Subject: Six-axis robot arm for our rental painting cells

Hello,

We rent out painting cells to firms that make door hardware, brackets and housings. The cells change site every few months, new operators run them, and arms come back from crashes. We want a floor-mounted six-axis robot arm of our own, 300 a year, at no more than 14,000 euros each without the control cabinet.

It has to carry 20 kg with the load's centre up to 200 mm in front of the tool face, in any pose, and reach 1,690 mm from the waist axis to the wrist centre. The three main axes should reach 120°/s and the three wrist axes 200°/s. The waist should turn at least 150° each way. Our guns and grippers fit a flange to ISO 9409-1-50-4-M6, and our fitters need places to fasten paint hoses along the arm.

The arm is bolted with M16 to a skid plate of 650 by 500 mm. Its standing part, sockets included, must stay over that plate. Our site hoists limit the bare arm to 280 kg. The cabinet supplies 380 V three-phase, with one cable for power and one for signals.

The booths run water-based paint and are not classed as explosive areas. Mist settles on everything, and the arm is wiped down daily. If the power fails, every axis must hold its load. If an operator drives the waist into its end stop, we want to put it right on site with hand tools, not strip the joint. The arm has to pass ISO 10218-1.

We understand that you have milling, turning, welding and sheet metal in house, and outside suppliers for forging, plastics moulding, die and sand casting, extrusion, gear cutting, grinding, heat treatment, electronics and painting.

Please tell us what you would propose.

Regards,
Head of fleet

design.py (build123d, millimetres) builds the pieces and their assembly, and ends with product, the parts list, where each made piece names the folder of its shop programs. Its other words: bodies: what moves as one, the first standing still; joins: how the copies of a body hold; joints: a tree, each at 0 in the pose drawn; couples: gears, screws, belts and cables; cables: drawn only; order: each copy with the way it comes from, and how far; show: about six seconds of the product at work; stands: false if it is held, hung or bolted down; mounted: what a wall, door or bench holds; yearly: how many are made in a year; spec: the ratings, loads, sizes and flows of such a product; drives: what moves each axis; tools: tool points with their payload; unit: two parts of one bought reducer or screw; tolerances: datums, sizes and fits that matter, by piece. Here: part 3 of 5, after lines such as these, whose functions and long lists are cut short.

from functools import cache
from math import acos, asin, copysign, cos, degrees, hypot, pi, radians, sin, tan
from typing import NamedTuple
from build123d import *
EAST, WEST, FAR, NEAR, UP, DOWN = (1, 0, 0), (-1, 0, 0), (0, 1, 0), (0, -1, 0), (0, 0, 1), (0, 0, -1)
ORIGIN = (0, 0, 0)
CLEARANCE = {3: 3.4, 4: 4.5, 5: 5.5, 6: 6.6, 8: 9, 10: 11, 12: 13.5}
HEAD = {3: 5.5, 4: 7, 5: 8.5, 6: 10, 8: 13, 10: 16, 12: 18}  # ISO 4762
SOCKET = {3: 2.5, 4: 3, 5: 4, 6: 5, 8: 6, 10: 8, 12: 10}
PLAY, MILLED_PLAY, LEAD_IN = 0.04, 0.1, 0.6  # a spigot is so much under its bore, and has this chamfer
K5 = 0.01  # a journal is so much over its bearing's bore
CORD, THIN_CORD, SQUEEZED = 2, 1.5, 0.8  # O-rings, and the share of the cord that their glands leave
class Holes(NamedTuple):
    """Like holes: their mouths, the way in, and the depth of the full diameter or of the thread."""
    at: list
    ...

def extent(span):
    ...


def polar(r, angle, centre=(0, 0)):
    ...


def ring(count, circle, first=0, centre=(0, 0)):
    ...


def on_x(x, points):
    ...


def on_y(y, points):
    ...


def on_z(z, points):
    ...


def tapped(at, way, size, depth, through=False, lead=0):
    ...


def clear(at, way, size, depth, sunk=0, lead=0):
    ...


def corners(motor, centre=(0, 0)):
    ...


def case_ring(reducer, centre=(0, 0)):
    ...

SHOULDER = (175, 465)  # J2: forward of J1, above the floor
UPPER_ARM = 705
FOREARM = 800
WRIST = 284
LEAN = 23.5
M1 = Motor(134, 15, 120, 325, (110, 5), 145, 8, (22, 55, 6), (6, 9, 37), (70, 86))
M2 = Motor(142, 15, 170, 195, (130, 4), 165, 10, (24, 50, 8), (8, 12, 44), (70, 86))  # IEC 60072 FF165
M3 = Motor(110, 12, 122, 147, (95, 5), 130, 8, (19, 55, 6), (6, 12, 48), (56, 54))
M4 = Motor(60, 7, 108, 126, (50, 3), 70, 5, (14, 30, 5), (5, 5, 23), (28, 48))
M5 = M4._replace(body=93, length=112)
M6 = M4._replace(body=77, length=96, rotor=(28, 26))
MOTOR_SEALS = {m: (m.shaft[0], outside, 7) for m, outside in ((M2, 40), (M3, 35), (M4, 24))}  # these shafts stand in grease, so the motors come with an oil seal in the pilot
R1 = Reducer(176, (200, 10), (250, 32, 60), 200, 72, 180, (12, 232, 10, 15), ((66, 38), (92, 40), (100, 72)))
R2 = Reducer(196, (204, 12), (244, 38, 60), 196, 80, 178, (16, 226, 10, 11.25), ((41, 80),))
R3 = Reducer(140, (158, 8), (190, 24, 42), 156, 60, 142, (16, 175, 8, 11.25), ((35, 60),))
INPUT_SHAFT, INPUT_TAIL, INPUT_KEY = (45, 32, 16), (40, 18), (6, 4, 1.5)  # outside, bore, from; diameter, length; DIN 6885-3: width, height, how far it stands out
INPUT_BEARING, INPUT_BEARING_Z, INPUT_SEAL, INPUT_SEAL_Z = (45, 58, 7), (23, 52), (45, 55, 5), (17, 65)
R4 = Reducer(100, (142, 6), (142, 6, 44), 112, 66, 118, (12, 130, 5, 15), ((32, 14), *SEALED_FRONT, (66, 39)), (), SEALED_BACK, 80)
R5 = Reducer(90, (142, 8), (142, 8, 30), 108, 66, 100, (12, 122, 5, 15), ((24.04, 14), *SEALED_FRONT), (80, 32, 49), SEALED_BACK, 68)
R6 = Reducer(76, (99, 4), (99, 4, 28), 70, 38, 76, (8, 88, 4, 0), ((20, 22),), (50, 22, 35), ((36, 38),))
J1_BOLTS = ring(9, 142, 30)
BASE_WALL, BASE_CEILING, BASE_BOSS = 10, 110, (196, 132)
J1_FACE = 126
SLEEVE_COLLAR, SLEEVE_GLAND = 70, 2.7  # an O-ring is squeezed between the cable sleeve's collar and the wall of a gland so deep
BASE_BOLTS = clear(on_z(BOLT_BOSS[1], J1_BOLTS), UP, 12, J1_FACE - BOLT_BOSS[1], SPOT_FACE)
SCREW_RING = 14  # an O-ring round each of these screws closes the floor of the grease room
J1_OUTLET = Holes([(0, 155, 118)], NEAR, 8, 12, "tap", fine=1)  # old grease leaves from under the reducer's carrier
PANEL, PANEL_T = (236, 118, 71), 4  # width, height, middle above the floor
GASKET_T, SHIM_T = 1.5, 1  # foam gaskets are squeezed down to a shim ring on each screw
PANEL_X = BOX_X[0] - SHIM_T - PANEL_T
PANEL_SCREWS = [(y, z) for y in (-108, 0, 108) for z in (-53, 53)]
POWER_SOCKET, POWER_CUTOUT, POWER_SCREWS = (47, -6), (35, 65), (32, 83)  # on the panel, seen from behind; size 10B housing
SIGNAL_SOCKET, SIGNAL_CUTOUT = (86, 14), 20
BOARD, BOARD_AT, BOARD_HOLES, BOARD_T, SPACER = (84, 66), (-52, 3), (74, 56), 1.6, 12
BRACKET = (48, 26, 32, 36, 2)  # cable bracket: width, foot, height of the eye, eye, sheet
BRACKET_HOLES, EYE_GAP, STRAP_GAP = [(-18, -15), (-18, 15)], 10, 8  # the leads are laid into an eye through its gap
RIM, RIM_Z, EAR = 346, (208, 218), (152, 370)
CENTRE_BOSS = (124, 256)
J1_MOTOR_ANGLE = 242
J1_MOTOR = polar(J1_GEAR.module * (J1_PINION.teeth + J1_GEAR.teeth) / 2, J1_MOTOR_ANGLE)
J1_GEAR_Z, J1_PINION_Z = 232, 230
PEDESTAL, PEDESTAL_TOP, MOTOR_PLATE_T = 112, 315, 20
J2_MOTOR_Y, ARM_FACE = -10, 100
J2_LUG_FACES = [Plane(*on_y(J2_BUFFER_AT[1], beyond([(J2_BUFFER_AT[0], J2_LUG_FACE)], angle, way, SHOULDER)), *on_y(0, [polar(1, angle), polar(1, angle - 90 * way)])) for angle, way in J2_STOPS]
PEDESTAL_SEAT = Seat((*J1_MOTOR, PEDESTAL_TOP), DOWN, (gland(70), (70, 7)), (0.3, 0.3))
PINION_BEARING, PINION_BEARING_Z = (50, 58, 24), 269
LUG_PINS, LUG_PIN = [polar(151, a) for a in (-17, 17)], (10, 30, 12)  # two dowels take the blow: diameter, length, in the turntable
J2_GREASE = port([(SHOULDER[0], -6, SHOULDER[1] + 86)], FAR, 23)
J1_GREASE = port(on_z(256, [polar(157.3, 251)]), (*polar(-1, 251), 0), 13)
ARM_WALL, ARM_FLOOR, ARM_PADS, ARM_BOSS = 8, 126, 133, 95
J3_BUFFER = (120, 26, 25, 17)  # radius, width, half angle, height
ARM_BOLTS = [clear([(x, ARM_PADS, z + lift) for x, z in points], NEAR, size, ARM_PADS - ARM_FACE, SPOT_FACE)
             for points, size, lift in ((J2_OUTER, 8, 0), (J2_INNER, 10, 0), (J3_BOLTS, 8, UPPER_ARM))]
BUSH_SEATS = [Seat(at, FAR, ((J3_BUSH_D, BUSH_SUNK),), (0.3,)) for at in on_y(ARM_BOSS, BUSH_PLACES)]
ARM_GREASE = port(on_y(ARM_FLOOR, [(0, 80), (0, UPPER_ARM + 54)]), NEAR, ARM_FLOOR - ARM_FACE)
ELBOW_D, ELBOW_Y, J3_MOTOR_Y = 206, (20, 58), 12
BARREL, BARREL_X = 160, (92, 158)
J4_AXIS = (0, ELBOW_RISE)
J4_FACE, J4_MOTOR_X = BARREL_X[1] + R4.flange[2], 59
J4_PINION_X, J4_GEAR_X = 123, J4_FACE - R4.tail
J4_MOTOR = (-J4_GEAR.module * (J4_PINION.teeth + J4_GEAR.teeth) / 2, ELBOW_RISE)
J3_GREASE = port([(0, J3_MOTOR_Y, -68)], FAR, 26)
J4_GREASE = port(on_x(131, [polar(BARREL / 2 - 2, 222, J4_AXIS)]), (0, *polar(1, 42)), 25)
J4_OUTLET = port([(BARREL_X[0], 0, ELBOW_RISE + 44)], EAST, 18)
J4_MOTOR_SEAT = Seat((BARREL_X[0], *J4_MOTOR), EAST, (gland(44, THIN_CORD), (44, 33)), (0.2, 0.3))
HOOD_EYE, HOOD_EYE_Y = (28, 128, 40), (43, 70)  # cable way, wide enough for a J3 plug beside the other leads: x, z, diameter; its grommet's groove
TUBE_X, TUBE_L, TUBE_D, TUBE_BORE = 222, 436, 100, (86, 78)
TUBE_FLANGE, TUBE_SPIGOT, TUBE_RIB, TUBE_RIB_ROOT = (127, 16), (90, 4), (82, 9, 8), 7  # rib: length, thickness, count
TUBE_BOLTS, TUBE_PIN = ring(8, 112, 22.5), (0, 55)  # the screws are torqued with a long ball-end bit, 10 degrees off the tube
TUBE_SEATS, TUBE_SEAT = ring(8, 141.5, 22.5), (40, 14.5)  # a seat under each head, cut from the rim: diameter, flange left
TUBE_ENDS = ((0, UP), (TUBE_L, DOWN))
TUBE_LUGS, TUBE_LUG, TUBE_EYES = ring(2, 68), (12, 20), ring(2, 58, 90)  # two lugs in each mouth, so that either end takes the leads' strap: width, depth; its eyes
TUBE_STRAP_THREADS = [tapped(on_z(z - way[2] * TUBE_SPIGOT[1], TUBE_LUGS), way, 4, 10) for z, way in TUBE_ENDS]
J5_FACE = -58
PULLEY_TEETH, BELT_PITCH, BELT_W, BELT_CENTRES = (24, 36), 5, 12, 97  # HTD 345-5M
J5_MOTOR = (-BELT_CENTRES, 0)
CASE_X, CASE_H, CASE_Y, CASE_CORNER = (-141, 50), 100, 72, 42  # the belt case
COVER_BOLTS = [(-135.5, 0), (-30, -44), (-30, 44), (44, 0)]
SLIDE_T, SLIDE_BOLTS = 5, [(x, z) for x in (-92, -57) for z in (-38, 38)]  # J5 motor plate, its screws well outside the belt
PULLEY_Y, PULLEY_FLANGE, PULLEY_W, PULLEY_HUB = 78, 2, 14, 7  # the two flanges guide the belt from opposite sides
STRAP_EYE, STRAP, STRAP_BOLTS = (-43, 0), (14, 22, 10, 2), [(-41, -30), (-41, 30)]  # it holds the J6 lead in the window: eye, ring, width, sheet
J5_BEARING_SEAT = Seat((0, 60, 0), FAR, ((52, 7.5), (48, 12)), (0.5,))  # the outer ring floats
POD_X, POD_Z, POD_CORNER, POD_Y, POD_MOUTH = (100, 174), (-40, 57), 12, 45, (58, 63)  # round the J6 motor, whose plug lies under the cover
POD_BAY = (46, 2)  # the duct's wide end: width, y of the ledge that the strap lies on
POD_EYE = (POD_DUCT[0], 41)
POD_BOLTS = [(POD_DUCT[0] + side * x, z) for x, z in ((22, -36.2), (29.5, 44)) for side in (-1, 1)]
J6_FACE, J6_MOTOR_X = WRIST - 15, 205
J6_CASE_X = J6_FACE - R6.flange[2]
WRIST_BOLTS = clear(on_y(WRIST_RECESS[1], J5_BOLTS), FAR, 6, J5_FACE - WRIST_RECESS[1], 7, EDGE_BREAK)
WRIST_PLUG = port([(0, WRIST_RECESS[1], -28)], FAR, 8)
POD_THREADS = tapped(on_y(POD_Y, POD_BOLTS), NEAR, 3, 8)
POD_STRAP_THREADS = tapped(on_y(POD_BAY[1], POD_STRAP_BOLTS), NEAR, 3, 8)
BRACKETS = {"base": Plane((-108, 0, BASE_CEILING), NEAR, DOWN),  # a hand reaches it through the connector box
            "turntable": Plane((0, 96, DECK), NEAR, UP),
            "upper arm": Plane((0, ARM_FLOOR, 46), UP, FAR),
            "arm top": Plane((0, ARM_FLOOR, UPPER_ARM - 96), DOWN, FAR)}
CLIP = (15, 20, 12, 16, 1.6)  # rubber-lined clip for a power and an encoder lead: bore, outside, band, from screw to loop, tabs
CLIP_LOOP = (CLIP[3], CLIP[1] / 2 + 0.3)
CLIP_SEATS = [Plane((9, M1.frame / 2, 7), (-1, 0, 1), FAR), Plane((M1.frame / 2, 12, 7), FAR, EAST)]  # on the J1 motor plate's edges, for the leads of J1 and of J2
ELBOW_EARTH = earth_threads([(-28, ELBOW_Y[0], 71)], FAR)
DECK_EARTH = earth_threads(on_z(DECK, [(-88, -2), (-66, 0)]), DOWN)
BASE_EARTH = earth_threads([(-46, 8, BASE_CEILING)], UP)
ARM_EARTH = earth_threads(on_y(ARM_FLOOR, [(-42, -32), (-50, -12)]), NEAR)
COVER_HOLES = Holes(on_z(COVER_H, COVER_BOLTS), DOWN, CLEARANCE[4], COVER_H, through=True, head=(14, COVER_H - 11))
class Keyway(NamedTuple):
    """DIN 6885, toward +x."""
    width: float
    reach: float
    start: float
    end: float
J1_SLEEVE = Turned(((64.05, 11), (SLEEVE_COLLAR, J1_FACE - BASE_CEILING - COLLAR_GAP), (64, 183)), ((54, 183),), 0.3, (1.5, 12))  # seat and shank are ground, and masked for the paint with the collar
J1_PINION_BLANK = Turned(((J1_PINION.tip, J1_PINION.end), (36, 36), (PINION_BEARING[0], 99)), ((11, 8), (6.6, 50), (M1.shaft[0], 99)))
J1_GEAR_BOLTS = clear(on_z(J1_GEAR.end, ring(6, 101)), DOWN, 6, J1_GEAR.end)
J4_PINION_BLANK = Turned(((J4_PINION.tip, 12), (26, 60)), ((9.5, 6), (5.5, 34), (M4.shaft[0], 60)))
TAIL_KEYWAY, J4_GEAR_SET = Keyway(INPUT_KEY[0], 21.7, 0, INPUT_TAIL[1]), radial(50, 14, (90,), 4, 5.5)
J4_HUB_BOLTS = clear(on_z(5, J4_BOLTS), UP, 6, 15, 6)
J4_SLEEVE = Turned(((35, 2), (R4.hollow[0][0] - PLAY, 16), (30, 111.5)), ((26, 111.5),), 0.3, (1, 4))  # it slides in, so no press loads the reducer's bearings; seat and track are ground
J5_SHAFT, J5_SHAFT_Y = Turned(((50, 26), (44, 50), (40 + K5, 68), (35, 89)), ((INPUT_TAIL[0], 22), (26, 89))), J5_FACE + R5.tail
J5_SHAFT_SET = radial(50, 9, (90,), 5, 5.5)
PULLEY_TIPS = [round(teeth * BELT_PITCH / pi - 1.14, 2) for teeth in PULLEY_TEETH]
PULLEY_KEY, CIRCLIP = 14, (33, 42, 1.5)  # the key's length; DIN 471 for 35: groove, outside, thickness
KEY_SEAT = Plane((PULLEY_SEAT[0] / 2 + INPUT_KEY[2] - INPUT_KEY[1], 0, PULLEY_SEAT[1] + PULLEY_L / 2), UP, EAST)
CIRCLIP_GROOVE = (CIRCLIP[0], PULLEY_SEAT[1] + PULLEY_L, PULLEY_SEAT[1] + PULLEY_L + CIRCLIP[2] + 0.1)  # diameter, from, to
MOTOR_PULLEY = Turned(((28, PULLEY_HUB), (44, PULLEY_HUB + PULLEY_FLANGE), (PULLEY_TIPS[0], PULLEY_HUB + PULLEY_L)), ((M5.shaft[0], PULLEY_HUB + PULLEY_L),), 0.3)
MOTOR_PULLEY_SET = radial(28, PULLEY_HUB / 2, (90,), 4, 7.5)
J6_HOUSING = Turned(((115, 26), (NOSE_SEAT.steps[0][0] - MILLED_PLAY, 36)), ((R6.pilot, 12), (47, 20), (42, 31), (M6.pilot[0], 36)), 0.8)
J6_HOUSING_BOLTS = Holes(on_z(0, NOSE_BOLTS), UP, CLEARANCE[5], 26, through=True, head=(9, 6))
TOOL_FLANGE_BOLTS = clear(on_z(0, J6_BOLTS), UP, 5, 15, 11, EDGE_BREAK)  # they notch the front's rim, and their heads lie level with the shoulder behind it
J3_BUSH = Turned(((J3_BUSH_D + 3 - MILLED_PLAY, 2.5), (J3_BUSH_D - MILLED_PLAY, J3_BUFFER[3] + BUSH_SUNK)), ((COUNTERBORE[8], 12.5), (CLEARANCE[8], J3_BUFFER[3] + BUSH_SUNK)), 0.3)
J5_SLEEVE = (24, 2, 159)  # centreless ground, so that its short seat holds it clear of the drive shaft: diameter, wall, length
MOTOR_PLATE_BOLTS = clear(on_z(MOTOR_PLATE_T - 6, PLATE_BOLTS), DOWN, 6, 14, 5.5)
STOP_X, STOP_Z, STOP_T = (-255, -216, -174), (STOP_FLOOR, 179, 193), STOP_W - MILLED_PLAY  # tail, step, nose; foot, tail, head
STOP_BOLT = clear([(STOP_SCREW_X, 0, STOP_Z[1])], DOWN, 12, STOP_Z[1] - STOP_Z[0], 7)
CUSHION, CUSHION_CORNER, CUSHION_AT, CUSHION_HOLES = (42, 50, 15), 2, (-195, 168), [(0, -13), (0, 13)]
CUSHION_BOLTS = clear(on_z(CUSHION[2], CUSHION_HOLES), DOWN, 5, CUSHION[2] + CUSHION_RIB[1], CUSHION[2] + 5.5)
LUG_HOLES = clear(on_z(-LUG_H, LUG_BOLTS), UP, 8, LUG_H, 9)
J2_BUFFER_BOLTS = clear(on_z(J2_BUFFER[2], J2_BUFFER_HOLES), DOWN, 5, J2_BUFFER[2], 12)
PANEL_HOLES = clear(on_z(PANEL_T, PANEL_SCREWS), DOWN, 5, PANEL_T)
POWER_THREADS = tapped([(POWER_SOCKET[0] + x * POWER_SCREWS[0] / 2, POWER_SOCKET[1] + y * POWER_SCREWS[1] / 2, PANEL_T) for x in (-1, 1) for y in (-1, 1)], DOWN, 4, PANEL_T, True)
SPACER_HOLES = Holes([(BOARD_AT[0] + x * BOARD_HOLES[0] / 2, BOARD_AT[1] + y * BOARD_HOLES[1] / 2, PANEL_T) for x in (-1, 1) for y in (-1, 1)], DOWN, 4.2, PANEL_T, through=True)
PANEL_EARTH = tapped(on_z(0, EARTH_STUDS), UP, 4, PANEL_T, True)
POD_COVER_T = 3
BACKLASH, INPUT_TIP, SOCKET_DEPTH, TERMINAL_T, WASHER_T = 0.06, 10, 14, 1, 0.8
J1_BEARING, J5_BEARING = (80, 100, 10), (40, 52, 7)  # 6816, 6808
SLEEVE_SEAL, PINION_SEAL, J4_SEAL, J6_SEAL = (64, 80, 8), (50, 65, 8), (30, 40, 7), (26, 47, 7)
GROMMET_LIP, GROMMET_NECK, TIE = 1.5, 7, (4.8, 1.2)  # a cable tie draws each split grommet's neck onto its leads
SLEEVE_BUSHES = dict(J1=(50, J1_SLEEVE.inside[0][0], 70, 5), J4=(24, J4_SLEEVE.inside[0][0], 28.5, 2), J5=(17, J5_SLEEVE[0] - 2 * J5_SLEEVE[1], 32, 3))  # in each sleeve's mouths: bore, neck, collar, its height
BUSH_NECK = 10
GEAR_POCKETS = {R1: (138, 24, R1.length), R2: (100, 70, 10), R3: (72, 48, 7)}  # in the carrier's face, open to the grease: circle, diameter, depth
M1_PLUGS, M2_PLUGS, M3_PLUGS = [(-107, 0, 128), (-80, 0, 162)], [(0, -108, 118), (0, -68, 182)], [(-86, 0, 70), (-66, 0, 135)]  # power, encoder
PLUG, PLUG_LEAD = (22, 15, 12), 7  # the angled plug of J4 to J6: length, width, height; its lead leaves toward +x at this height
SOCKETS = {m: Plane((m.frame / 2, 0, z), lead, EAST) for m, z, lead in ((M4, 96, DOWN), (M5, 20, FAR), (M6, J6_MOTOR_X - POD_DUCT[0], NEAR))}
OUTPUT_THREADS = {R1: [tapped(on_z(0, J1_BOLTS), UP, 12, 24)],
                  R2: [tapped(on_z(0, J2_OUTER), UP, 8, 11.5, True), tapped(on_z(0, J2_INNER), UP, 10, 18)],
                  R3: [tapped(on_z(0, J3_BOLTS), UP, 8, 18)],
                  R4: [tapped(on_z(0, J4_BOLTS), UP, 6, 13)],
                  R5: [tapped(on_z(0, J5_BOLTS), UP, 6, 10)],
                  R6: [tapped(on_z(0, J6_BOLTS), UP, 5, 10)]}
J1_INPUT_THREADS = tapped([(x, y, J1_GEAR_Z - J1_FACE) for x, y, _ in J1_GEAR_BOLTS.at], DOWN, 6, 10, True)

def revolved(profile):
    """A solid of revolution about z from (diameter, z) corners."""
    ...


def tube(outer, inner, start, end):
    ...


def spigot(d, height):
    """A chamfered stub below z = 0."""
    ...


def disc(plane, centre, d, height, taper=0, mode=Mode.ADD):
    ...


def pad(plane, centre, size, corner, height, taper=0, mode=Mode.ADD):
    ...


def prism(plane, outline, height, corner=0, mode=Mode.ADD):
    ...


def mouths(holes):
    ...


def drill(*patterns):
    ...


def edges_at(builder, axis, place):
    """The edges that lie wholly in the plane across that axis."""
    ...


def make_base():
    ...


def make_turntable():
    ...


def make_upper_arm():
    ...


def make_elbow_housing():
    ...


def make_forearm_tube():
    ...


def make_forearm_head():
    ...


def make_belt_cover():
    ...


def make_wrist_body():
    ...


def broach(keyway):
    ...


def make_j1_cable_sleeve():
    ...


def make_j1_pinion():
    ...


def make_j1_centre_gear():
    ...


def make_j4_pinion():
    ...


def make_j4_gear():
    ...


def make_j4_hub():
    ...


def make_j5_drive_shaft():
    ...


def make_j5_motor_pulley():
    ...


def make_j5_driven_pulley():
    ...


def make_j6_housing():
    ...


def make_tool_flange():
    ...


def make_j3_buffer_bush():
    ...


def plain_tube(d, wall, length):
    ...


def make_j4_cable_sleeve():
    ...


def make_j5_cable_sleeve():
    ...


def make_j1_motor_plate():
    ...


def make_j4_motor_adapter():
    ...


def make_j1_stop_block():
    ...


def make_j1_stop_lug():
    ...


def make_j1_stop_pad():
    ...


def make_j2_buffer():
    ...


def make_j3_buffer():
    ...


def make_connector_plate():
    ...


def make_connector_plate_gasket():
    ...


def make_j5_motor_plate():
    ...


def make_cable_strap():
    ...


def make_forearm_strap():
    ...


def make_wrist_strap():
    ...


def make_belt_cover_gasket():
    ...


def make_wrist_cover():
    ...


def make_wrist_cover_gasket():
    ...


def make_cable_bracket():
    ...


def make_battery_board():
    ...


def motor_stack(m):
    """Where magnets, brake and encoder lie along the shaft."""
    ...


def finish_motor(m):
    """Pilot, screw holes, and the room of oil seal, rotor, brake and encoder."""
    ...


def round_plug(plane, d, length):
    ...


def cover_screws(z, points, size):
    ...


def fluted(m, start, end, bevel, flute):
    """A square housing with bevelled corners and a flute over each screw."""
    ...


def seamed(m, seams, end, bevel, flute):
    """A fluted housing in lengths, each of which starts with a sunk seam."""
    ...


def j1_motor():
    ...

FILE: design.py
def j2_motor():
    m = M2
    with BuildPart() as motor:
        with BuildSketch() as flange:
            Rectangle(m.frame, m.frame)
            chamfer(flange.vertices(), 9)
        extrude(amount=m.flange)
        with BuildSketch(Plane.XY.offset(m.flange)):
            Circle(63)
            with PolarLocations(56, 4):
                with GridLocations(0, 70, 1, 2):
                    Rectangle(30, 16)
        extrude(amount=60)
        with BuildSketch(Plane.XY.offset(m.flange)):  # cooling fins
            Circle(62)
            with Locations(*[Location(polar(64, a), a) for quarter in range(0, 360, 90) for a in range(quarter - 24, quarter + 25, 4)]):
                Rectangle(10, 2)
        extrude(amount=m.body - m.flange - 30)
        disc(Plane.XY.offset(m.body - 30), (0, 0), 130, 30)
        fillet(edges_at(motor, Axis.Z, m.body), 4)
        with BuildSketch(Plane.XY.offset(m.body)):  # three lens-shaped fields of fins on the end shield
            with PolarLocations(52, 3, angular_range=270):
                with GridLocations(0, 6, 1, 10):
                    Rectangle(40, 2)
            with PolarLocations(90, 3, angular_range=270):
                Circle(54, mode=Mode.INTERSECT)
        extrude(amount=-12, mode=Mode.SUBTRACT)
        disc(Plane.XY.offset(m.flange + 60), (0, 0), 139, 6)
        pad(Plane.XY.offset(m.body), (0, 0), (66, 66), 8, 3)
        disc(Plane.XY.offset(m.body), (0, 0), 62, m.length - m.body)
        fillet(edges_at(motor, Axis.Z, m.length), 3)
        drill(Holes(on_z(m.flange + 66, ring(4, 144, 61)), DOWN, 7, 12), Holes(on_z(m.flange, ring(2, 165, 53)), DOWN, 5, 8))
        cover_screws(m.body + 3, ring(4, 74, 45), 4)
        for (_, y, z), d in zip(M2_PLUGS, (30, 21)):
            pad(Plane((0, -20, z - 2), EAST, NEAR), (0, 0), (d + 4, d + 4), 3, -y - 35)
            round_plug(Plane((0, y + 22, z), EAST, NEAR), d, 22)
        finish_motor(m)
    return motor.part


def j3_motor():
    m = M3
    with BuildPart() as motor:
        with BuildSketch() as flange:
            Rectangle(m.frame, m.frame)
            chamfer(flange.vertices(), 7)
        extrude(amount=m.flange)
        with BuildSketch(Plane.XY.offset(m.flange)):
            Rectangle(m.frame - 8, 66)
            Rectangle(66, m.frame - 8)
            RegularPolygon(51, 8, major_radius=False, rotation=22.5)
            with PolarLocations(m.frame / 2 - 4, 4):
                with Locations(*[(0, way * y) for way in (-1, 1) for y in (15, 19, 23)]):
                    Rectangle(4, 2, mode=Mode.SUBTRACT)
        extrude(amount=m.body - m.flange)
        drill(Holes(on_z(m.body, ring(4, 106, 59)), DOWN, 5, 4))
        pad(Plane.XY.offset(m.body), (0, 0), (66, 66), 12, 5)
        disc(Plane.XY.offset(m.body), (0, 0), 58, m.length - m.body)
        pad(Plane.XY.offset(m.body), (-25, 0), (50, 30), 3, m.length - m.body)
        fillet(edges_at(motor, Axis.Z, m.length), 2)
        cover_screws(m.body + 5, ring(4, 72, 45), 3)
        drill(Holes(on_z(m.flange, ring(2, 126, 126)), DOWN, 4, 6))
        pad(Plane((-45, 0, M3_PLUGS[0][2]), FAR, WEST), (0, 0), (34, 34), 3, 27)
        for (x, _, z), d in zip(M3_PLUGS, (26, 23)):
            round_plug(Plane((-48, 0, z), FAR, WEST), d, -x - 48)
        finish_motor(m)
    return motor.part


def socket_nose(plane, play=0, mode=Mode.ADD):
    """A small motor's socket: keyed by a rib, with a barb at each end for the plug's latch."""
    length, width = PLUG[0] - 4 + play, PLUG[1] - 5 + play
    pad(plane, (0, 0), (length, width), 1, 7 + play, mode=mode)
    pad(plane, (4, width / 2), (2 + play, 2), 0, 7 + play, mode=mode)
    prism(Plane(plane.from_local_coords((0, 2 + play, 0)), plane.x_dir, -plane.y_dir), [(-length / 2 - 0.5, 2), (length / 2 + 0.5, 2), (length / 2, 4), (-length / 2, 4)], 4 + 2 * play, mode=mode)


def motor_plug():
    with BuildPart() as plug:
        pad(Plane.XY, (0, 0), PLUG[:2], 1.5, PLUG[2])
        chamfer(edges_at(plug, Axis.Z, PLUG[2]), 1)
        socket_nose(Plane.XY, 0.05, Mode.SUBTRACT)
    return plug.part


def small_motor(m):
    """60 frame, with one socket for motor, brake and encoder on its +x side."""
    with BuildPart() as motor:
        pad(Plane.XY, (0, 0), (m.frame, m.frame), 4, m.flange)
        seamed(m, (m.flange, m.body - 41, m.body - 32, m.body - 1), m.body, 4, 6)
        if m is M5:
            disc(Plane.XY.offset(m.body), (0, 0), 34, m.length - m.body)
        else:
            fluted(m._replace(frame=m.frame - 0.6), m.body, m.length, 4, 6)
        socket_nose(SOCKETS[m])
        drill(Holes(on_x(-m.frame / 2, [(y, m.body - 35) for y in (-17, 17)]), EAST, 3, 1.5))
        finish_motor(m)
    return motor.part


def motor_rotor(m):
    (d, length, thread), (wide, start, end), (magnets, _, encoder) = m.shaft, m.key, motor_stack(m)
    with BuildPart() as rotor:
        add(spigot(d - 0.02, length))
        add([tube(d - 0.02, 0, 0, encoder[1] - 0.1), tube(m.rotor[0], 0, *magnets)])
        pad(Plane.XY.offset(-end), (d / 2, 0), (wide - 1, wide - 0.14), 0, end - start)
        drill(tapped([(0, 0, -length)], UP, thread, 16))
    return rotor.part


def motor_ring(m, which):
    """The brake (1) or the encoder (2)."""
    with BuildPart() as part:
        add(tube(0.7 * m.frame, m.shaft[0] + 0.4, *motor_stack(m)[which]))
    return part.part


# ================================================================ bought: reducers
def face_groove(inside):
    return tube(inside + 2 * CORD + 0.8, inside - 0.8, 0, SQUEEZED * CORD)


def pilot_groove_z(r):
    return r.flange[2] + 5


def seal_span(r):
    return r.body[1] + 1, r.body[1] + 7


def output_end(r):
    return r.hollow[-1][1] if r.back else r.length - 1


def bearing_spans(r):
    start, end, row = r.body[1] + 8, output_end(r) - 2, 8 if r.tail else 14
    return [(start, end)] if r.cup else [(start, start + row), (end - row, end)]


def reducer_case(r):
    (body, start), (flange, low, high), pilot = r.body, r.flange, r.pilot - PLAY
    with BuildPart() as case:
        add(revolved([(0, start), (body - PLAY - 1.2, start), (body - PLAY, start + 0.6), (body - PLAY, high), (pilot, high), (pilot, r.length - 0.8), (pilot - 1.6, r.length), (0, r.length)]))
        if flange > body:
            add(tube(flange, 0, low, high))
        add([tube(d, 0, 0, to) for d, to in ((r.race, r.hollow[-1][1] + 0.1), *r.back)], mode=Mode.SUBTRACT)
        if r.cup:
            add(tube(r.cup[0] + 0.2, 0, 0, r.cup[2] + 0.1), mode=Mode.SUBTRACT)
        add(tube(r.pilot, r.pilot - 2 * SQUEEZED * CORD, pilot_groove_z(r) - 1.4, pilot_groove_z(r) + 1.4), mode=Mode.SUBTRACT)
        drill(case_holes(r))
    return case.part


def case_holes(r):
    return clear(on_z(r.flange[1], case_ring(r)), UP, r.bolts[2], r.flange[2] - r.flange[1], (r.bolts[2] + 0.5) * bool(r.back))


def reducer_output(r):
    """The carrier of a cycloidal reducer, or the flexspline with its output ring."""
    end = output_end(r)
    with BuildPart() as output:
        d = r.output - PLAY
        add(revolved([(0, 0), (d - 1.2, 0), (d, 0.6), (d, r.body[1] - 0.5), (r.race - 0.2, r.body[1] - 0.5), (r.race - 0.2, end), (0, end)]))
        for hole, to in r.hollow[::-1]:
            add(tube(hole, 0, max([0] + [z for _, z in r.hollow if z < to]), to), mode=Mode.SUBTRACT)
        add([tube(r.race, r.race - 6, *seal_span(r)), *(tube(r.race, race_bore(r), *span) for span in bearing_spans(r))], mode=Mode.SUBTRACT)
        if r.cup:
            add(tube(r.cup[0], r.cup[0] - 2, *r.cup[1:]))
        if not r.back:
            add(face_groove(r.output - 8), mode=Mode.SUBTRACT)
        if r in GEAR_POCKETS:
            circle, wide, deep = GEAR_POCKETS[r]
            for place in ring(3, circle, 90):
                disc(Plane.XY, place, wide, deep, mode=Mode.SUBTRACT)
        drill(*OUTPUT_THREADS[r])
    return output.part


def race_bore(r):
    return r.race - (14 if r.tail else 6 if r.cup else 16)


def reducer_ring(r, bore_d, span):
    with BuildPart() as part:
        add(tube(r.race, bore_d + 0.1, 0, extent(span)))
    return part.part


def main_bearing(r):
    return reducer_ring(r, race_bore(r), bearing_spans(r)[0])


def output_seal(r):
    return reducer_ring(r, r.race - 6.9, seal_span(r))


def j1_reducer_input():
    gear = J1_GEAR_Z - J1_FACE
    with BuildPart() as shaft:
        add([tube(J1_BEARING[0] + K5, 68, 40, 140), tube(88, 68, 50, gear), tube(116, 68, gear - 10, gear)])
        drill(J1_INPUT_THREADS)
    return shaft.part


def keyed_socket(m, start, end):
    add(tube(m.shaft[0], 0, start, end), mode=Mode.SUBTRACT)
    broach(Keyway(m.key[0], (m.shaft[0] + m.key[0]) / 2, start, end))


def input_gear(r, m, motor_z):
    """Sits on the motor's keyed shaft, drawn on by a screw; motor_z is the motor's flange."""
    tip, hole = motor_z - m.shaft[1], CLEARANCE[m.shaft[2]]
    with BuildPart() as gear:
        add([tube(24, hole, INPUT_TIP, tip), tube(r.hollow[0][0] - 1, hole, tip - 7, motor_z - 9)])
        keyed_socket(m, tip, motor_z)
    return gear.part


def hollow_input(r):
    """A sealed unit's input shaft, with its keyed tail."""
    (shaft, hole, start), (tail, long), (wide, _, proud) = INPUT_SHAFT, INPUT_TAIL, INPUT_KEY
    add([tube(shaft, 0, start, r.tail), tube(shaft + 4, 0, INPUT_BEARING_Z[0] + INPUT_BEARING[2] + 0.05, INPUT_BEARING_Z[1] - 0.05)])
    add(facing((0, 0, r.tail), DOWN) * spigot(tail - 0.02, long))
    pad(Plane.XY.offset(r.tail), (tail / 2, 0), (2 * proud, wide - 0.04), 0, long - 1)
    add(tube(hole, 0, 0, r.tail + long), mode=Mode.SUBTRACT)


def eccentric_shaft(r):
    (_, start), (cams, end) = r.hollow[-2:]
    with BuildPart() as shaft:  # its two cams and their rollers are drawn as one round
        add(tube(cams - 0.2, 0, start + 0.5, end - 0.5))
        hollow_input(r)
    return shaft.part


def wave_generator(r):
    with BuildPart() as wave:
        add(tube(r.cup[0] - 2.1, 0, r.cup[2] - 11, r.cup[2]))
        if r.tail:
            hollow_input(r)
        else:
            add(tube(26, 0, r.cup[1] + 1, 58))
            keyed_socket(M6, J6_FACE - J6_MOTOR_X - M6.shaft[1], 60)
            add(tube(CLEARANCE[5], 0, 0, 60), mode=Mode.SUBTRACT)
    return wave.part


# ================================================================ bought: small parts
@cache
def cap_screw(size, length):
    with BuildPart() as screw:
        add(revolved([(0, -length), (0.8 * size, -length), (size, 0.1 * size - length), (size, 0), (HEAD[size], 0), (HEAD[size], 0.9 * size), (0.9 * HEAD[size], size), (0, size)]))
        with BuildSketch(Plane.XY.offset(size)):
            RegularPolygon(SOCKET[size] / 2, 6, major_radius=False)
        extrude(amount=-0.55 * size, mode=Mode.SUBTRACT)
    return screw.part


@cache
def set_screw(size, length):
    with BuildPart() as screw:
        add(spigot(size, length))
        with BuildSketch():
            RegularPolygon(size / 4, 6, major_radius=False)
        extrude(amount=-0.4 * size, mode=Mode.SUBTRACT)
    return screw.part


def plain_ring(bore_d, outside, width):
    with BuildPart() as part:
        add(tube(outside, bore_d, 0, width))
        chamfer(part.edges().filter_by(GeomType.CIRCLE), 0.5)
    return part.part


def bearing_ring(size, outer):
    bore_d, outside, width = size
    split_d, play = bore_d + (outside - bore_d) / 3, 0.1 * outer
    blank = plain_ring(split_d + play, outside, width) if outer else plain_ring(bore_d, split_d, width)
    with BuildPart() as part:  # the row of balls is a rib on the inner ring
        add(blank)
        add(tube(split_d + width / 2 + play, split_d - 1, (width - play) / 4, (3 * width + play) / 4), mode=Mode.SUBTRACT if outer else Mode.ADD)
    return part.part


def lip_seal(shaft, outside, width):
    """Its open side, +z, faces the grease."""
    with BuildPart() as seal:
        add(revolved([(outside, 0), (outside, width), (outside - 3, width), (outside - 3, 1.5), (shaft + 4, 1.5), (shaft + 2, width - 1), (shaft - 0.5, width - 2), (shaft + 1.5, 0)]))
    return seal.part


def o_ring(inside, cord=CORD):
    with BuildPart() as seal:
        Torus((inside + cord) / 2, cord / 2)
    return seal.part


def grommet(leads, hole, wall):
    with BuildPart() as part:
        add([tube(hole, leads, 0, wall), tube(leads + 3, leads, wall, wall + GROMMET_LIP + GROMMET_NECK)])
        add([tube(hole + 3, leads, z, z + GROMMET_LIP) for z in (wall, -GROMMET_LIP)])
    return part.part


def cable_tie(loop):
    wide, thick = TIE
    with BuildPart() as tie:
        add(tube(loop + 2 * thick, loop, 0, wide))
        pad(Plane.XY, (0, loop / 2 + 3), (5, 5), 1, wide)
    return tie.part


def lead_clip():
    leads, outside, band, reach, tabs = CLIP
    with BuildPart() as clip:  # band and lining are drawn as one
        disc(Plane.XY, (0, 0), band, tabs)
        pad(Plane.XY, (0, reach / 2), (band, reach), 0, tabs)
        disc(Plane.YZ.offset(-band / 2), CLIP_LOOP, outside, band)
        disc(Plane.YZ.offset(-band / 2), CLIP_LOOP, leads, band, mode=Mode.SUBTRACT)
        drill(clear([ORIGIN], UP, 5, tabs))
    return clip.part


def end_bush(bore_d, neck, collar, height):
    """Its neck points to -z, its mouth is a full round."""
    with BuildPart() as bush:
        add([spigot(neck + PLAY, BUSH_NECK), tube(collar, 0, 0, height)])
        add(tube(bore_d, 0, -BUSH_NECK, height), mode=Mode.SUBTRACT)
        mouth, rim = edges_at(bush, Axis.Z, height).sort_by(SortBy.RADIUS)
        fillet(mouth, 0.8 * height)
        fillet(rim, 0.3 * height)
    return bush.part


def washer(hole, outside, thick):
    with BuildPart() as part:
        add(tube(outside, hole, 0, thick))
    return part.part


def pulley_key():
    with BuildPart() as key:
        with BuildSketch():
            SlotOverall(PULLEY_KEY - 0.2, INPUT_KEY[0] - 0.02)
        extrude(amount=INPUT_KEY[1])
    return key.part


def circlip():
    groove, outside, thick = CIRCLIP
    with BuildPart() as clip:
        add(tube(outside, groove, 0, thick))
        pad(Plane.XY, (-outside / 2, 0), (outside, 4), 0, thick, mode=Mode.SUBTRACT)
        drill(Holes(on_z(0, [polar((groove + outside) / 4, a) for a in (166, 194)]), UP, 2.5, thick, through=True))
    return clip.part


def power_socket():
    """A rectangular bulkhead housing, size 10B, with three contact modules and two locking levers."""
    modules = (-14.6, 0, 14.6)
    with BuildPart() as socket:
        pad(Plane.XY, (0, 0), (43, 93), 4, 4)
        pad(Plane.XY, (0, 0), (43, 73), 4, 29)
        pad(Plane.XY, (0, 0), (POWER_CUTOUT[0] - 1, POWER_CUTOUT[1] - 1), 3, -SOCKET_DEPTH)
        pad(Plane.XY.offset(29), (0, 0), POWER_CUTOUT, 2, -8, mode=Mode.SUBTRACT)
        drill(Holes([(x, y, 21) for x in (-11, 0, 11) for y in modules], DOWN, 4, 5, through=True))
        drill(Holes([(x, y + row, 21) for x in (-5.5, 5.5) for y in modules for row in (-4, 4)], DOWN, 1.6, 5, through=True))
        for way in (-1, 1):
            for x in (-23.5, 21.5):
                prism(Plane.YZ.offset(x), [(way * y, z) for y, z in ((17, 16), (27, 14), (48, 24), (51, 42), (45, 42), (41, 32), (34, 36), (37, 48), (29, 54), (21, 50), (29, 45), (24, 31), (15, 28))][::way], 2, 1)
            disc(Plane.YZ.offset(-22), (way * 48, 37), 5, 44)
            disc(Plane.YZ.offset(-26), (way * 23, 11), 10, 52)  # the lever's pivot
        drill(clear([(x * POWER_SCREWS[0] / 2, y * POWER_SCREWS[1] / 2, 0) for x in (-1, 1) for y in (-1, 1)], UP, 4, 4))
    return socket.part


def signal_socket():
    """A round bulkhead socket with a ribbed coupling ring."""
    with BuildPart() as socket:
        add(revolved([(0, -SOCKET_DEPTH), (SIGNAL_CUTOUT, -SOCKET_DEPTH), (SIGNAL_CUTOUT, 0), (24, 0), (24, 20), (22, 22), (22, 38), (30, 39), (30, 46), (25, 47), (27, 58), (22, 64), (0, 64)]))
        with BuildSketch(Plane.XY.offset(48)):
            with PolarLocations(12.5, 10):
                Circle(2)
        extrude(amount=11)
        disc(Plane.XY.offset(64), (0, 0), 16, -8, mode=Mode.SUBTRACT)
    return socket.part


def socket_nut():
    with BuildPart() as nut:
        with BuildSketch():
            RegularPolygon(12, 6, major_radius=False, rotation=30)
            Circle(SIGNAL_CUTOUT / 2, mode=Mode.SUBTRACT)
        extrude(amount=4)
    return nut.part


def timing_belt():
    small, large = (tip / 2 for tip in PULLEY_TIPS)  # HTD 345-5M, drawn without its teeth
    slant = degrees(asin((large - small) / BELT_CENTRES))
    with BuildPart() as belt:
        with BuildSketch():
            for more, mode in ((1.7, Mode.ADD), (0, Mode.SUBTRACT)):
                with BuildLine():
                    front = CenterArc((0, 0), large + more, -90 - slant, 180 + 2 * slant)
                    rear = CenterArc(J5_MOTOR, small + more, 90 + slant, 180 - 2 * slant)
                    Line(front @ 1, rear @ 0)
                    Line(rear @ 1, front @ 0)
                make_face(mode=mode)
        extrude(amount=BELT_W)
    return belt.part


# ================================================================ where everything sits
def facing(at, way):
    """A place whose z points along way; its y points up for EAST, WEST and NEAR, and down for FAR."""
    return Plane(at, {UP: EAST, DOWN: EAST, NEAR: EAST, FAR: EAST, WEST: NEAR, EAST: FAR}[way], way).location


def lifted(z):
    return Pos(0, 0, z)


WORLD = Location()
ARM = Location((SHOULDER[0], 0, SHOULDER[1]), (0, -LEAN, 0))
ELBOW = Pos((ARM * lifted(UPPER_ARM)).position)
HAND = ELBOW * Pos(FOREARM, *J4_AXIS)  # the wrist centre
TUBE = ELBOW * facing((TUBE_X, *J4_AXIS), EAST)
TUBE_MOUTH = TUBE * lifted(TUBE_L + TUBE_SPIGOT[1])
HUB = ELBOW * facing((TUBE_X, *J4_AXIS), WEST)
ADAPTER = ELBOW * facing((BARREL_X[0], *J4_MOTOR), WEST)
PLATE = Pos(*J1_MOTOR, PEDESTAL_TOP)
PANEL_AT = facing((PANEL_X + PANEL_T, 0, PANEL[2]), WEST)
BOARD_PLACE = PANEL_AT * Location((*BOARD_AT, PANEL_T - SPACER), (0, 180, 0))
CASE = HAND * facing((0, CASE_Y, 0), FAR)
POD = HAND * facing((0, POD_Y, 0), NEAR)
NOSE = HAND * facing((J6_CASE_X, 0, 0), WEST)
FLANGE = HAND * facing((WRIST, 0, 0), WEST)
SHAFT = HAND * facing((0, J5_SHAFT_Y, 0), FAR)
PULLEYS = [HAND * facing((J5_MOTOR[0], PULLEY_Y + PULLEY_FLANGE + MOTOR_PULLEY.length, 0), NEAR), HAND * facing((0, PULLEY_Y, 0), FAR)]
J1_PINION_AT = Pos(*J1_MOTOR, J1_PINION_Z) * Rot(0, 0, J1_MOTOR_ANGLE)
J1_GEAR_AT = lifted(J1_GEAR_Z) * Rot(0, 0, J1_MOTOR_ANGLE)
J4_PINION_AT = ELBOW * facing((J4_PINION_X, *J4_MOTOR), WEST)
J4_GEAR_AT = ELBOW * facing((J4_GEAR_X, *J4_AXIS), WEST)
CUSHIONS = [facing((CUSHION_AT[0], way[1] * STOP_T / 2, CUSHION_AT[1]), way) for way in (NEAR, FAR)]
J3_BUFFER_AT = ARM * facing((0, ARM_BOSS, UPPER_ARM), NEAR)
BUSHES = [ARM * facing(seat.at, FAR) * lifted(-J3_BUFFER[3]) for seat in BUSH_SEATS]
BRACKET_PLACES = [frame * seat.location for frame, seat in zip((WORLD, WORLD, ARM, ARM), BRACKETS.values())]
CLIP_PLACES = [PLATE * seat.location for seat in CLIP_SEATS]

REDUCERS = dict(J1=R1, J2=R2, J3=R3, J4=R4, J5=R5, J6=R6)
MOTORS = dict(J1=M1, J2=M2, J3=M3, J4=M4, J5=M5, J6=M6)
GEARBOX = dict(J1=lifted(J1_FACE), J2=facing((SHOULDER[0], ARM_FACE, SHOULDER[1]), NEAR), J3=ELBOW * facing((0, ARM_FACE, 0), NEAR),
               J4=ELBOW * facing((J4_FACE, *J4_AXIS), WEST), J5=HAND * facing((0, J5_FACE, 0), FAR), J6=HAND * facing((J6_FACE, 0, 0), WEST))
SERVO = dict(J1=PLATE * lifted(MOTOR_PLATE_T), J2=GEARBOX["J2"] * lifted(ARM_FACE - J2_MOTOR_Y), J3=GEARBOX["J3"] * lifted(ARM_FACE - J3_MOTOR_Y),
             J4=ELBOW * facing((J4_MOTOR_X, *J4_MOTOR), WEST) * Rot(0, 0, 180), J5=HAND * facing((J5_MOTOR[0], CASE_Y, 0), NEAR),
             J6=HAND * facing((J6_MOTOR_X, 0, 0), WEST) * Rot(0, 0, 180))
PLUGS = {joint: SERVO[joint] * SOCKETS[MOTORS[joint]].location for joint in ("J4", "J5", "J6")}
SLEEVES = dict(J1=(lifted(BASE_CEILING), J1_SLEEVE.length), J4=(GEARBOX["J4"] * lifted(-J4_SLEEVE.outside[0][1]), J4_SLEEVE.length), J5=(GEARBOX["J5"], J5_SLEEVE[2]))  # place, length
EARTH_POINTS = [(PANEL_AT, PANEL_EARTH), (WORLD, BASE_EARTH), (WORLD, DECK_EARTH), (ARM, ARM_EARTH), (ELBOW, ELBOW_EARTH)]

# O-rings in glands: bore, cord, and the face that closes the gland, with z out of it
FACE_RINGS = {
    "J1 plate O-ring": (PEDESTAL_SEAT.steps[-1][0], CORD, PLATE),
    **{f"{joint} motor O-ring": (MOTORS[joint].pilot[0], CORD, SERVO[joint]) for joint in ("J1", "J2", "J3")},
    "J4 motor O-ring": (M4.pilot[0], THIN_CORD, SERVO["J4"]),
    "J4 adapter O-ring": (J4_MOTOR_SEAT.steps[-1][0], THIN_CORD, ADAPTER),
}
# Split grommets: the leads' diameter, hole, wall; places
EYES = [place * facing((0, 0, BRACKET[2]), WEST) for place in BRACKET_PLACES]

GROMMETS = {
    "Base": ((32, *BRACKET[3:]), EYES[:1]),
    "Arm": ((22, *BRACKET[3:]), EYES[1:]),
    "Elbow": ((22, HOOD_EYE[2], extent(HOOD_EYE_Y)), [ELBOW * facing((HOOD_EYE[0], HOOD_EYE_Y[0], HOOD_EYE[1]), FAR)]),
    "Head": ((7.5, STRAP[0], STRAP[3]), [CASE * Pos(*STRAP_EYE)]),
    "Forearm": ((7.5, STRAP[0], STRAP[3]), [TUBE_MOUTH * Location((*eye, STRAP[3]), (180, 0, turn)) for eye, turn in zip(TUBE_EYES, (0, 180))]),
    "Wrist": ((7.5, STRAP[0], STRAP[3]), [HAND * facing(*on_y(POD_BAY[1], [POD_EYE]), FAR) * Rot(0, 0, 90)]),
}
# Shim rings, DIN 988: screw, face, places
SHIMS = {"Connector plate": (5, PANEL_AT * lifted(-SHIM_T), PANEL_SCREWS), "Belt cover": (4, CASE, COVER_BOLTS), "Wrist cover": (3, POD * lifted(-SHIM_T), POD_BOLTS)}


def seated(frame, *patterns, deeper=0):
    """A screw's place in each hole, its head on the mouth or on the counterbore's floor."""
    return [frame * mouth * Location((0, 0, holes.head[1] + deeper), (180, 0, 0)) for holes in patterns for mouth in mouths(holes)]


def heads_up(frame, z, points):
    return [frame * Pos(x, y, z) for x, y, *_ in points]


def draw_screw(frame, z):
    return [frame * Location((0, 0, z), (180, 0, 0))]


# Socket cap screws, ISO 4762 class 12.9: size, length, places. The earth screws have serrated washers; all others go in with medium thread lock.
SCREWS = {
    "J1 carrier screw": (12, 35, seated(WORLD, BASE_BOLTS)),
    "J1 case screw": (10, 45, seated(GEARBOX["J1"], case_holes(R1))),
    "J1 gear screw": (6, 25, seated(J1_GEAR_AT, J1_GEAR_BOLTS)),
    "J1 pinion screw": (6, 55, draw_screw(J1_PINION_AT, J1_PINION_BLANK.inside[0][1])),
    "J1 plate screw": (6, 20, seated(PLATE, MOTOR_PLATE_BOLTS)),
    "J1 motor screw": (8, 30, heads_up(SERVO["J1"], M1.flange, corners(M1))),
    "J1 stop screw": (12, 50, seated(WORLD, STOP_BOLT)),
    "J1 pad screw": (5, 8, [place for frame in CUSHIONS for place in seated(frame, CUSHION_BOLTS)]),  # only snug: they bear on polyurethane, out of the lug's reach
    "J1 lug screw": (8, 40, seated(lifted(RIM_Z[0]), LUG_HOLES)),
    "J2 case screw": (10, 40, seated(GEARBOX["J2"], case_holes(R2))),
    "J2 motor screw": (10, 30, heads_up(SERVO["J2"], M2.flange, corners(M2))),
    "J2 input screw": (8, 60, draw_screw(GEARBOX["J2"], INPUT_TIP)),
    "J2 outer carrier screw": (8, 40, seated(ARM, ARM_BOLTS[0])),
    "J2 inner carrier screw": (10, 45, seated(ARM, ARM_BOLTS[1])),
    "J2 buffer screw": (5, 16, [place for face in J2_LUG_FACES for place in seated(face.location, J2_BUFFER_BOLTS)]),  # only snug, likewise
    "J3 buffer screw": (8, 20, [place for frame in BUSHES for place in draw_screw(frame, J3_BUSH.inside[0][1])]),
    "J3 case screw": (8, 35, seated(GEARBOX["J3"], case_holes(R3))),
    "J3 motor screw": (8, 25, heads_up(SERVO["J3"], M3.flange, corners(M3))),
    "J3 input screw": (6, 35, draw_screw(GEARBOX["J3"], INPUT_TIP)),
    "J3 carrier screw": (8, 45, seated(ARM, ARM_BOLTS[2])),
    "J4 case screw": (5, 45, seated(GEARBOX["J4"], case_holes(R4))),
    "J4 motor screw": (5, 50, heads_up(SERVO["J4"], M4.flange, corners(M4))),
    "J4 pinion screw": (5, 40, draw_screw(J4_PINION_AT, J4_PINION_BLANK.inside[0][1])),
    "J4 hub screw": (6, 20, seated(HUB, J4_HUB_BOLTS)),
    "Tube rear screw": (6, 30, heads_up(TUBE, TUBE_SEAT[1], TUBE_BOLTS)),
    "Tube front screw": (6, 25, heads_up(HUB, TUBE_SEAT[1] - TUBE_L, TUBE_BOLTS)),
    "J5 case screw": (5, 25, seated(GEARBOX["J5"], case_holes(R5))),
    "J5 motor screw": (5, 12, heads_up(SERVO["J5"], M5.flange, corners(M5))),
    "J5 plate screw": (4, 12, heads_up(CASE, SLIDE_T + WASHER_T, SLIDE_BOLTS)),
    "Strap screw": (4, 10, heads_up(CASE, STRAP[3], STRAP_BOLTS)),
    "Belt cover screw": (4, 20, seated(CASE * lifted(SHIM_T), COVER_HOLES)),
    "Wrist screw": (6, 55, seated(HAND, WRIST_BOLTS)),
    "Wrist cover screw": (3, 10, seated(HAND, POD_THREADS, deeper=-SHIM_T - POD_COVER_T)),
    "Wrist strap screw": (3, 8, seated(HAND, POD_STRAP_THREADS, deeper=-STRAP[3])),
    "Forearm strap screw": (4, 10, seated(TUBE, TUBE_STRAP_THREADS[1], deeper=-STRAP[3])),
    "Lead clip screw": (5, 10, [seat * lifted(CLIP[4]) for seat in CLIP_PLACES]),
    "J6 motor screw": (5, 16, heads_up(SERVO["J6"], M6.flange, corners(M6))),
    "J6 housing screw": (5, 30, seated(NOSE, J6_HOUSING_BOLTS)),
    "J6 case screw": (4, 30, seated(GEARBOX["J6"], case_holes(R6))),
    "J6 input screw": (5, 20, draw_screw(GEARBOX["J6"], R6.cup[1] + 1)),
    "Tool flange screw": (5, 12, seated(FLANGE, TOOL_FLANGE_BOLTS)),
    "Connector plate screw": (5, 12, seated(PANEL_AT, PANEL_HOLES)),
    "Socket screw": (4, 8, heads_up(PANEL_AT, PANEL_T + 4, POWER_THREADS.at)),
    "Plate earth screw": (4, 6, seated(*EARTH_POINTS[0], deeper=-TERMINAL_T - WASHER_T)),
    "Earth screw": (4, 8, [place for point in EARTH_POINTS[1:] for place in seated(*point, deeper=-TERMINAL_T - WASHER_T)]),
    "Board screw": (3, 8, heads_up(BOARD_PLACE, BOARD_T, [(x * BOARD_HOLES[0] / 2, y * BOARD_HOLES[1] / 2) for x in (-1, 1) for y in (-1, 1)])),
    "Bracket screw": (5, 8, [place for frame in BRACKET_PLACES for place in heads_up(frame, BRACKET[4], BRACKET_HOLES)]),
}
# Set screws, ISO 4026, with thread lock: they only keep keyed hubs from sliding. Taper plugs, DIN 906. The wrist's plug closes a dry hole. The plugs are drawn parallel
SET_SCREWS = {
    "J4 gear set screw": (4, 5, seated(J4_GEAR_AT, *J4_GEAR_SET)),
    "J5 shaft set screw": (5, 5, seated(SHAFT, *J5_SHAFT_SET)),
    "Motor pulley set screw": (4, 6, seated(PULLEYS[0], *MOTOR_PULLEY_SET, deeper=(MOTOR_PULLEY.outside[0][0] - M5.shaft[0]) / 2 - 6)),
    "Grease plug": (8, 8, seated(WORLD, J1_OUTLET, J1_GREASE, J2_GREASE, deeper=1) + seated(ARM, ARM_GREASE) + seated(ELBOW, J3_GREASE, J4_GREASE, J4_OUTLET) + seated(HAND, WRIST_PLUG)),
}


def screws(name):
    size, length, places = SCREWS.get(name) or SET_SCREWS[name]
    return [place * (cap_screw if name in SCREWS else set_screw)(size, length) for place in places]


def main_bearings(joint):
    bearing = main_bearing(REDUCERS[joint])
    return [GEARBOX[joint] * lifted(span[0]) * bearing for span in bearing_spans(REDUCERS[joint])]


def input_bearings(joint):
    bearing = plain_ring(INPUT_BEARING[0] + 0.05, *INPUT_BEARING[1:])
    return [GEARBOX[joint] * lifted(z) * bearing for z in INPUT_BEARING_Z]


def input_seals(joint):
    seal = lip_seal(*INPUT_SEAL)
    return [GEARBOX[joint] * facing((0, 0, z), way) * seal for z, way in zip(INPUT_SEAL_Z, (UP, DOWN))]


def motor_seal(joint):
    m = MOTORS[joint]
    return SERVO[joint] * facing((0, 0, MOTOR_SEALS[m][2] - m.pilot[1]), DOWN) * lip_seal(*MOTOR_SEALS[m])


def face_ring(name):
    inside, cord, face = FACE_RINGS[name]
    return face * lifted(-SQUEEZED * cord / 2) * o_ring(inside, cord)


def grommets(name):
    sizes, places = GROMMETS[name]
    part = grommet(*sizes)
    return [place * part for place in places]


def ties(name):
    (leads, _, wall), places = GROMMETS[name]
    part = cable_tie(leads + 2.4)
    return [place * lifted(wall + GROMMET_LIP + 1) * part for place in places]


def sleeve_bushes(joint):
    (place, length), bush = SLEEVES[joint], end_bush(*SLEEVE_BUSHES[joint])
    return [place * facing((0, 0, z), way) * bush for z, way in ((0, DOWN), (length, UP))]


def shims(name):
    screw, face, points = SHIMS[name]
    part = washer(screw + 0.1, 2 * screw, SHIM_T)
    return [place * part for place in heads_up(face, 0, points)]


def pilot_o_ring(r):
    return round(r.pilot - 2 * SQUEEZED * CORD - 0.3, 1)


if __name__ == "__main__":
    bracket, cushion, buffer, bush = make_cable_bracket(), make_j1_stop_pad(), make_j2_buffer(), make_j3_buffer_bush()
    spacer, dowel, terminal, plate_washer = plain_tube(4.2, 0.6, SPACER), plain_ring(0, 5, 12), washer(4.3, 12, TERMINAL_T), washer(4.3, 9, WASHER_T)
    lug_dowel, lock_washer, plug, clip, screw_ring = plain_ring(0, *LUG_PIN[:2]), washer(4.3, 8, WASHER_T), motor_plug(), lead_clip(), o_ring(SCREW_RING)
    assembly = Compound(children=[
        WORLD * make_base(),  # Base-1
        WORLD * make_j1_stop_block(),  # J1 stop block-1
        *[place * cushion for place in CUSHIONS],  # J1 stop pad
        SLEEVES["J1"][0] * make_j1_cable_sleeve(),  # J1 cable sleeve-1
        PANEL_AT * lifted(-SHIM_T) * make_connector_plate_gasket(),  # Connector plate gasket-1
        *shims("Connector plate"),  # Connector plate shim
        PANEL_AT * make_connector_plate(),  # Connector plate-1
        PANEL_AT * Pos(*POWER_SOCKET, PANEL_T) * power_socket(),  # Power socket-1
        PANEL_AT * Pos(*SIGNAL_SOCKET, PANEL_T) * signal_socket(),  # Signal socket-1
        PANEL_AT * Pos(*SIGNAL_SOCKET, -4) * socket_nut(),  # Socket nut-1
        *[place * terminal for point in EARTH_POINTS for place in seated(*point)],  # Earth terminal
        *[place * lock_washer for point in EARTH_POINTS for place in seated(*point, deeper=-TERMINAL_T)],  # Earth washer
        *[PANEL_AT * mouth * spacer for mouth in mouths(SPACER_HOLES)],  # Board standoff
        BOARD_PLACE * make_battery_board(),  # Battery board-1
        *[place * bracket for place in BRACKET_PLACES],  # Cable bracket
        *grommets("Base"),  # Base grommet
        *ties("Base"),  # Base cable tie
        *grommets("Arm"),  # Arm grommet
        *ties("Arm"),  # Arm cable tie
        *grommets("Elbow"),  # Elbow grommet
        *ties("Elbow"),  # Elbow cable tie
        *grommets("Head"),  # Head grommet
        *ties("Head"),  # Head cable tie
        *grommets("Forearm"),  # Forearm grommet
        *ties("Forearm"),  # Forearm cable tie
        *grommets("Wrist"),  # Wrist grommet
        *ties("Wrist"),  # Wrist cable tie
        *sleeve_bushes("J1"),  # J1 sleeve bush
        *sleeve_bushes("J4"),  # J4 sleeve bush
        *sleeve_bushes("J5"),  # J5 sleeve bush
        *[place * clip for place in CLIP_PLACES],  # Lead clip
        WORLD * make_turntable(),  # Turntable-1
        lifted(RIM_Z[0]) * make_j1_stop_lug(),  # J1 stop lug-1
        *[place * lug_dowel for place in heads_up(WORLD, RIM_Z[0] + LUG_PIN[2] - LUG_PIN[1], LUG_PINS)],  # J1 lug dowel
        J1_GEAR_AT * make_j1_centre_gear(),  # J1 centre gear-1
        lifted(CENTRE_BOSS[1]) * bearing_ring(J1_BEARING, True),  # J1 gear bearing outer ring-1
        lifted(CENTRE_BOSS[1]) * bearing_ring(J1_BEARING, False),  # J1 gear bearing inner ring-1
        facing((0, 0, CENTRE_BOSS[1] + 20), DOWN) * lip_seal(*SLEEVE_SEAL),  # J1 sleeve seal-1
        Pos(*J1_MOTOR, PINION_BEARING_Z) * plain_ring(PINION_BEARING[0] + PLAY, *PINION_BEARING[1:]),  # J1 pinion bearing-1
        PLATE * make_j1_motor_plate(),  # J1 motor plate-1
        PLATE * facing((0, 0, 14), DOWN) * lip_seal(*PINION_SEAL),  # J1 pinion seal-1
        J1_PINION_AT * make_j1_pinion(),  # J1 pinion-1
        *[face.location * buffer for face in J2_LUG_FACES],  # J2 buffer
        ARM * make_upper_arm(),  # Upper arm-1
        J3_BUFFER_AT * make_j3_buffer(),  # J3 buffer-1
        *[place * bush for place in BUSHES],  # J3 buffer bush
        ELBOW * make_elbow_housing(),  # Elbow housing-1
        ADAPTER * make_j4_motor_adapter(),  # J4 motor adapter-1
        J4_PINION_AT * make_j4_pinion(),  # J4 pinion-1
        J4_GEAR_AT * make_j4_gear(),  # J4 gear-1
        SLEEVES["J4"][0] * make_j4_cable_sleeve(),  # J4 cable sleeve-1
        ELBOW * facing((BARREL_X[0] + 4, *J4_AXIS), EAST) * lip_seal(*J4_SEAL),  # J4 sleeve seal-1
        HUB * make_j4_hub(),  # J4 hub-1
        TUBE * make_forearm_tube(),  # Forearm tube-1
        *[TUBE * Pos(*TUBE_PIN, z - 6) * dowel for z, _ in TUBE_ENDS],  # Tube dowel
        TUBE_MOUTH * make_forearm_strap(),  # Forearm strap-1
        HAND * make_forearm_head(),  # Forearm head-1
        SHAFT * make_j5_drive_shaft(),  # J5 drive shaft-1
        HAND * facing(J5_BEARING_SEAT.at, FAR) * bearing_ring(J5_BEARING, True),  # J5 shaft bearing outer ring-1
        HAND * facing(J5_BEARING_SEAT.at, FAR) * bearing_ring(J5_BEARING, False),  # J5 shaft bearing inner ring-1
        CASE * make_j5_motor_plate(),  # J5 motor plate-1
        *[place * plate_washer for place in heads_up(CASE, SLIDE_T, SLIDE_BOLTS)],  # J5 plate washer
        PULLEYS[0] * make_j5_motor_pulley(),  # J5 motor pulley-1
        PULLEYS[1] * make_j5_driven_pulley(),  # J5 driven pulley-1
        SHAFT * KEY_SEAT.location * pulley_key(),  # J5 pulley key-1
        SHAFT * lifted(CIRCLIP_GROOVE[1] + 0.05) * circlip(),  # J5 pulley circlip-1
        CASE * make_cable_strap(),  # Cable strap-1
        *[place * plug for place in PLUGS.values()],  # Motor plug
        PULLEYS[1] * lifted(PULLEY_FLANGE + (PULLEY_W - BELT_W) / 2) * timing_belt(),  # J5 belt-1
        CASE * make_belt_cover_gasket(),  # Belt cover gasket-1
        *shims("Belt cover"),  # Belt cover shim
        CASE * lifted(SHIM_T) * make_belt_cover(),  # Belt cover-1
        SLEEVES["J5"][0] * make_j5_cable_sleeve(),  # J5 cable sleeve-1
        HAND * make_wrist_body(),  # Wrist body-1
        HAND * facing((0, POD_BAY[1] + STRAP[3], 0), NEAR) * make_wrist_strap(),  # Wrist strap-1
        POD * lifted(-GASKET_T) * make_wrist_cover_gasket(),  # Wrist cover gasket-1
        *shims("Wrist cover"),  # Wrist cover shim
        POD * lifted(-SHIM_T - POD_COVER_T) * make_wrist_cover(),  # Wrist cover-1
        NOSE * make_j6_housing(),  # J6 housing-1
        NOSE * facing((0, 0, J6_HOUSING.inside[1][1]), DOWN) * lip_seal(*J6_SEAL),  # J6 input seal-1
        GEARBOX["J6"] * plain_ring(0, R6.hollow[0][0] + 0.2, 4),  # J6 sealing cap-1
        FLANGE * make_tool_flange(),  # Tool flange-1
        SERVO["J1"] * j1_motor(),  # J1 motor stator-1
        SERVO["J1"] * Rot(0, 0, J1_MOTOR_ANGLE) * motor_rotor(M1),  # J1 motor rotor-1
        SERVO["J1"] * motor_ring(M1, 1),  # J1 brake-1
        SERVO["J1"] * motor_ring(M1, 2),  # J1 encoder-1
        GEARBOX["J1"] * reducer_case(R1),  # J1 reducer case-1
        GEARBOX["J1"] * reducer_output(R1),  # J1 reducer carrier-1
        GEARBOX["J1"] * Rot(0, 0, J1_MOTOR_ANGLE) * j1_reducer_input(),  # J1 input gear-1
        GEARBOX["J1"] * lifted(R1.hollow[1][1]) * plain_ring(J1_BEARING[0] + 0.05, *J1_BEARING[1:]),  # J1 input bearing-1
        *main_bearings("J1"),  # J1 main bearing
        GEARBOX["J1"] * lifted(seal_span(R1)[0]) * output_seal(R1),  # J1 output seal-1
        GEARBOX["J1"] * lifted(pilot_groove_z(R1)) * o_ring(pilot_o_ring(R1)),  # J1 case O-ring-1
        GEARBOX["J1"] * lifted(SQUEEZED * CORD / 2) * o_ring(R1.output - 8),  # J1 carrier O-ring-1
        face_ring("J1 motor O-ring"),  # J1 motor O-ring-1
        face_ring("J1 plate O-ring"),  # J1 plate O-ring-1
        GEARBOX["J1"] * lifted(-SLEEVE_GLAND / 2) * o_ring(SLEEVE_COLLAR),  # J1 sleeve O-ring-1
        *[place * screw_ring for place in heads_up(GEARBOX["J1"], -SQUEEZED * CORD / 2, J1_BOLTS)],  # J1 screw O-ring
        SERVO["J2"] * j2_motor(),  # J2 motor stator-1
        SERVO["J2"] * motor_rotor(M2),  # J2 motor rotor-1
        SERVO["J2"] * motor_ring(M2, 1),  # J2 brake-1
        SERVO["J2"] * motor_ring(M2, 2),  # J2 encoder-1
        motor_seal("J2"),  # J2 motor seal-1
        GEARBOX["J2"] * reducer_case(R2),  # J2 reducer case-1
        GEARBOX["J2"] * Rot(0, 0, LEAN) * reducer_output(R2),  # J2 reducer carrier-1
        GEARBOX["J2"] * input_gear(R2, M2, ARM_FACE - J2_MOTOR_Y),  # J2 input gear-1
        *main_bearings("J2"),  # J2 main bearing
        GEARBOX["J2"] * lifted(seal_span(R2)[0]) * output_seal(R2),  # J2 output seal-1
        GEARBOX["J2"] * lifted(pilot_groove_z(R2)) * o_ring(pilot_o_ring(R2)),  # J2 case O-ring-1
        GEARBOX["J2"] * lifted(SQUEEZED * CORD / 2) * o_ring(R2.output - 8),  # J2 carrier O-ring-1
        face_ring("J2 motor O-ring"),  # J2 motor O-ring-1
        SERVO["J3"] * j3_motor(),  # J3 motor stator-1
        SERVO["J3"] * motor_rotor(M3),  # J3 motor rotor-1
        SERVO["J3"] * motor_ring(M3, 1),  # J3 brake-1
        SERVO["J3"] * motor_ring(M3, 2),  # J3 encoder-1
        motor_seal("J3"),  # J3 motor seal-1
        GEARBOX["J3"] * reducer_case(R3),  # J3 reducer case-1
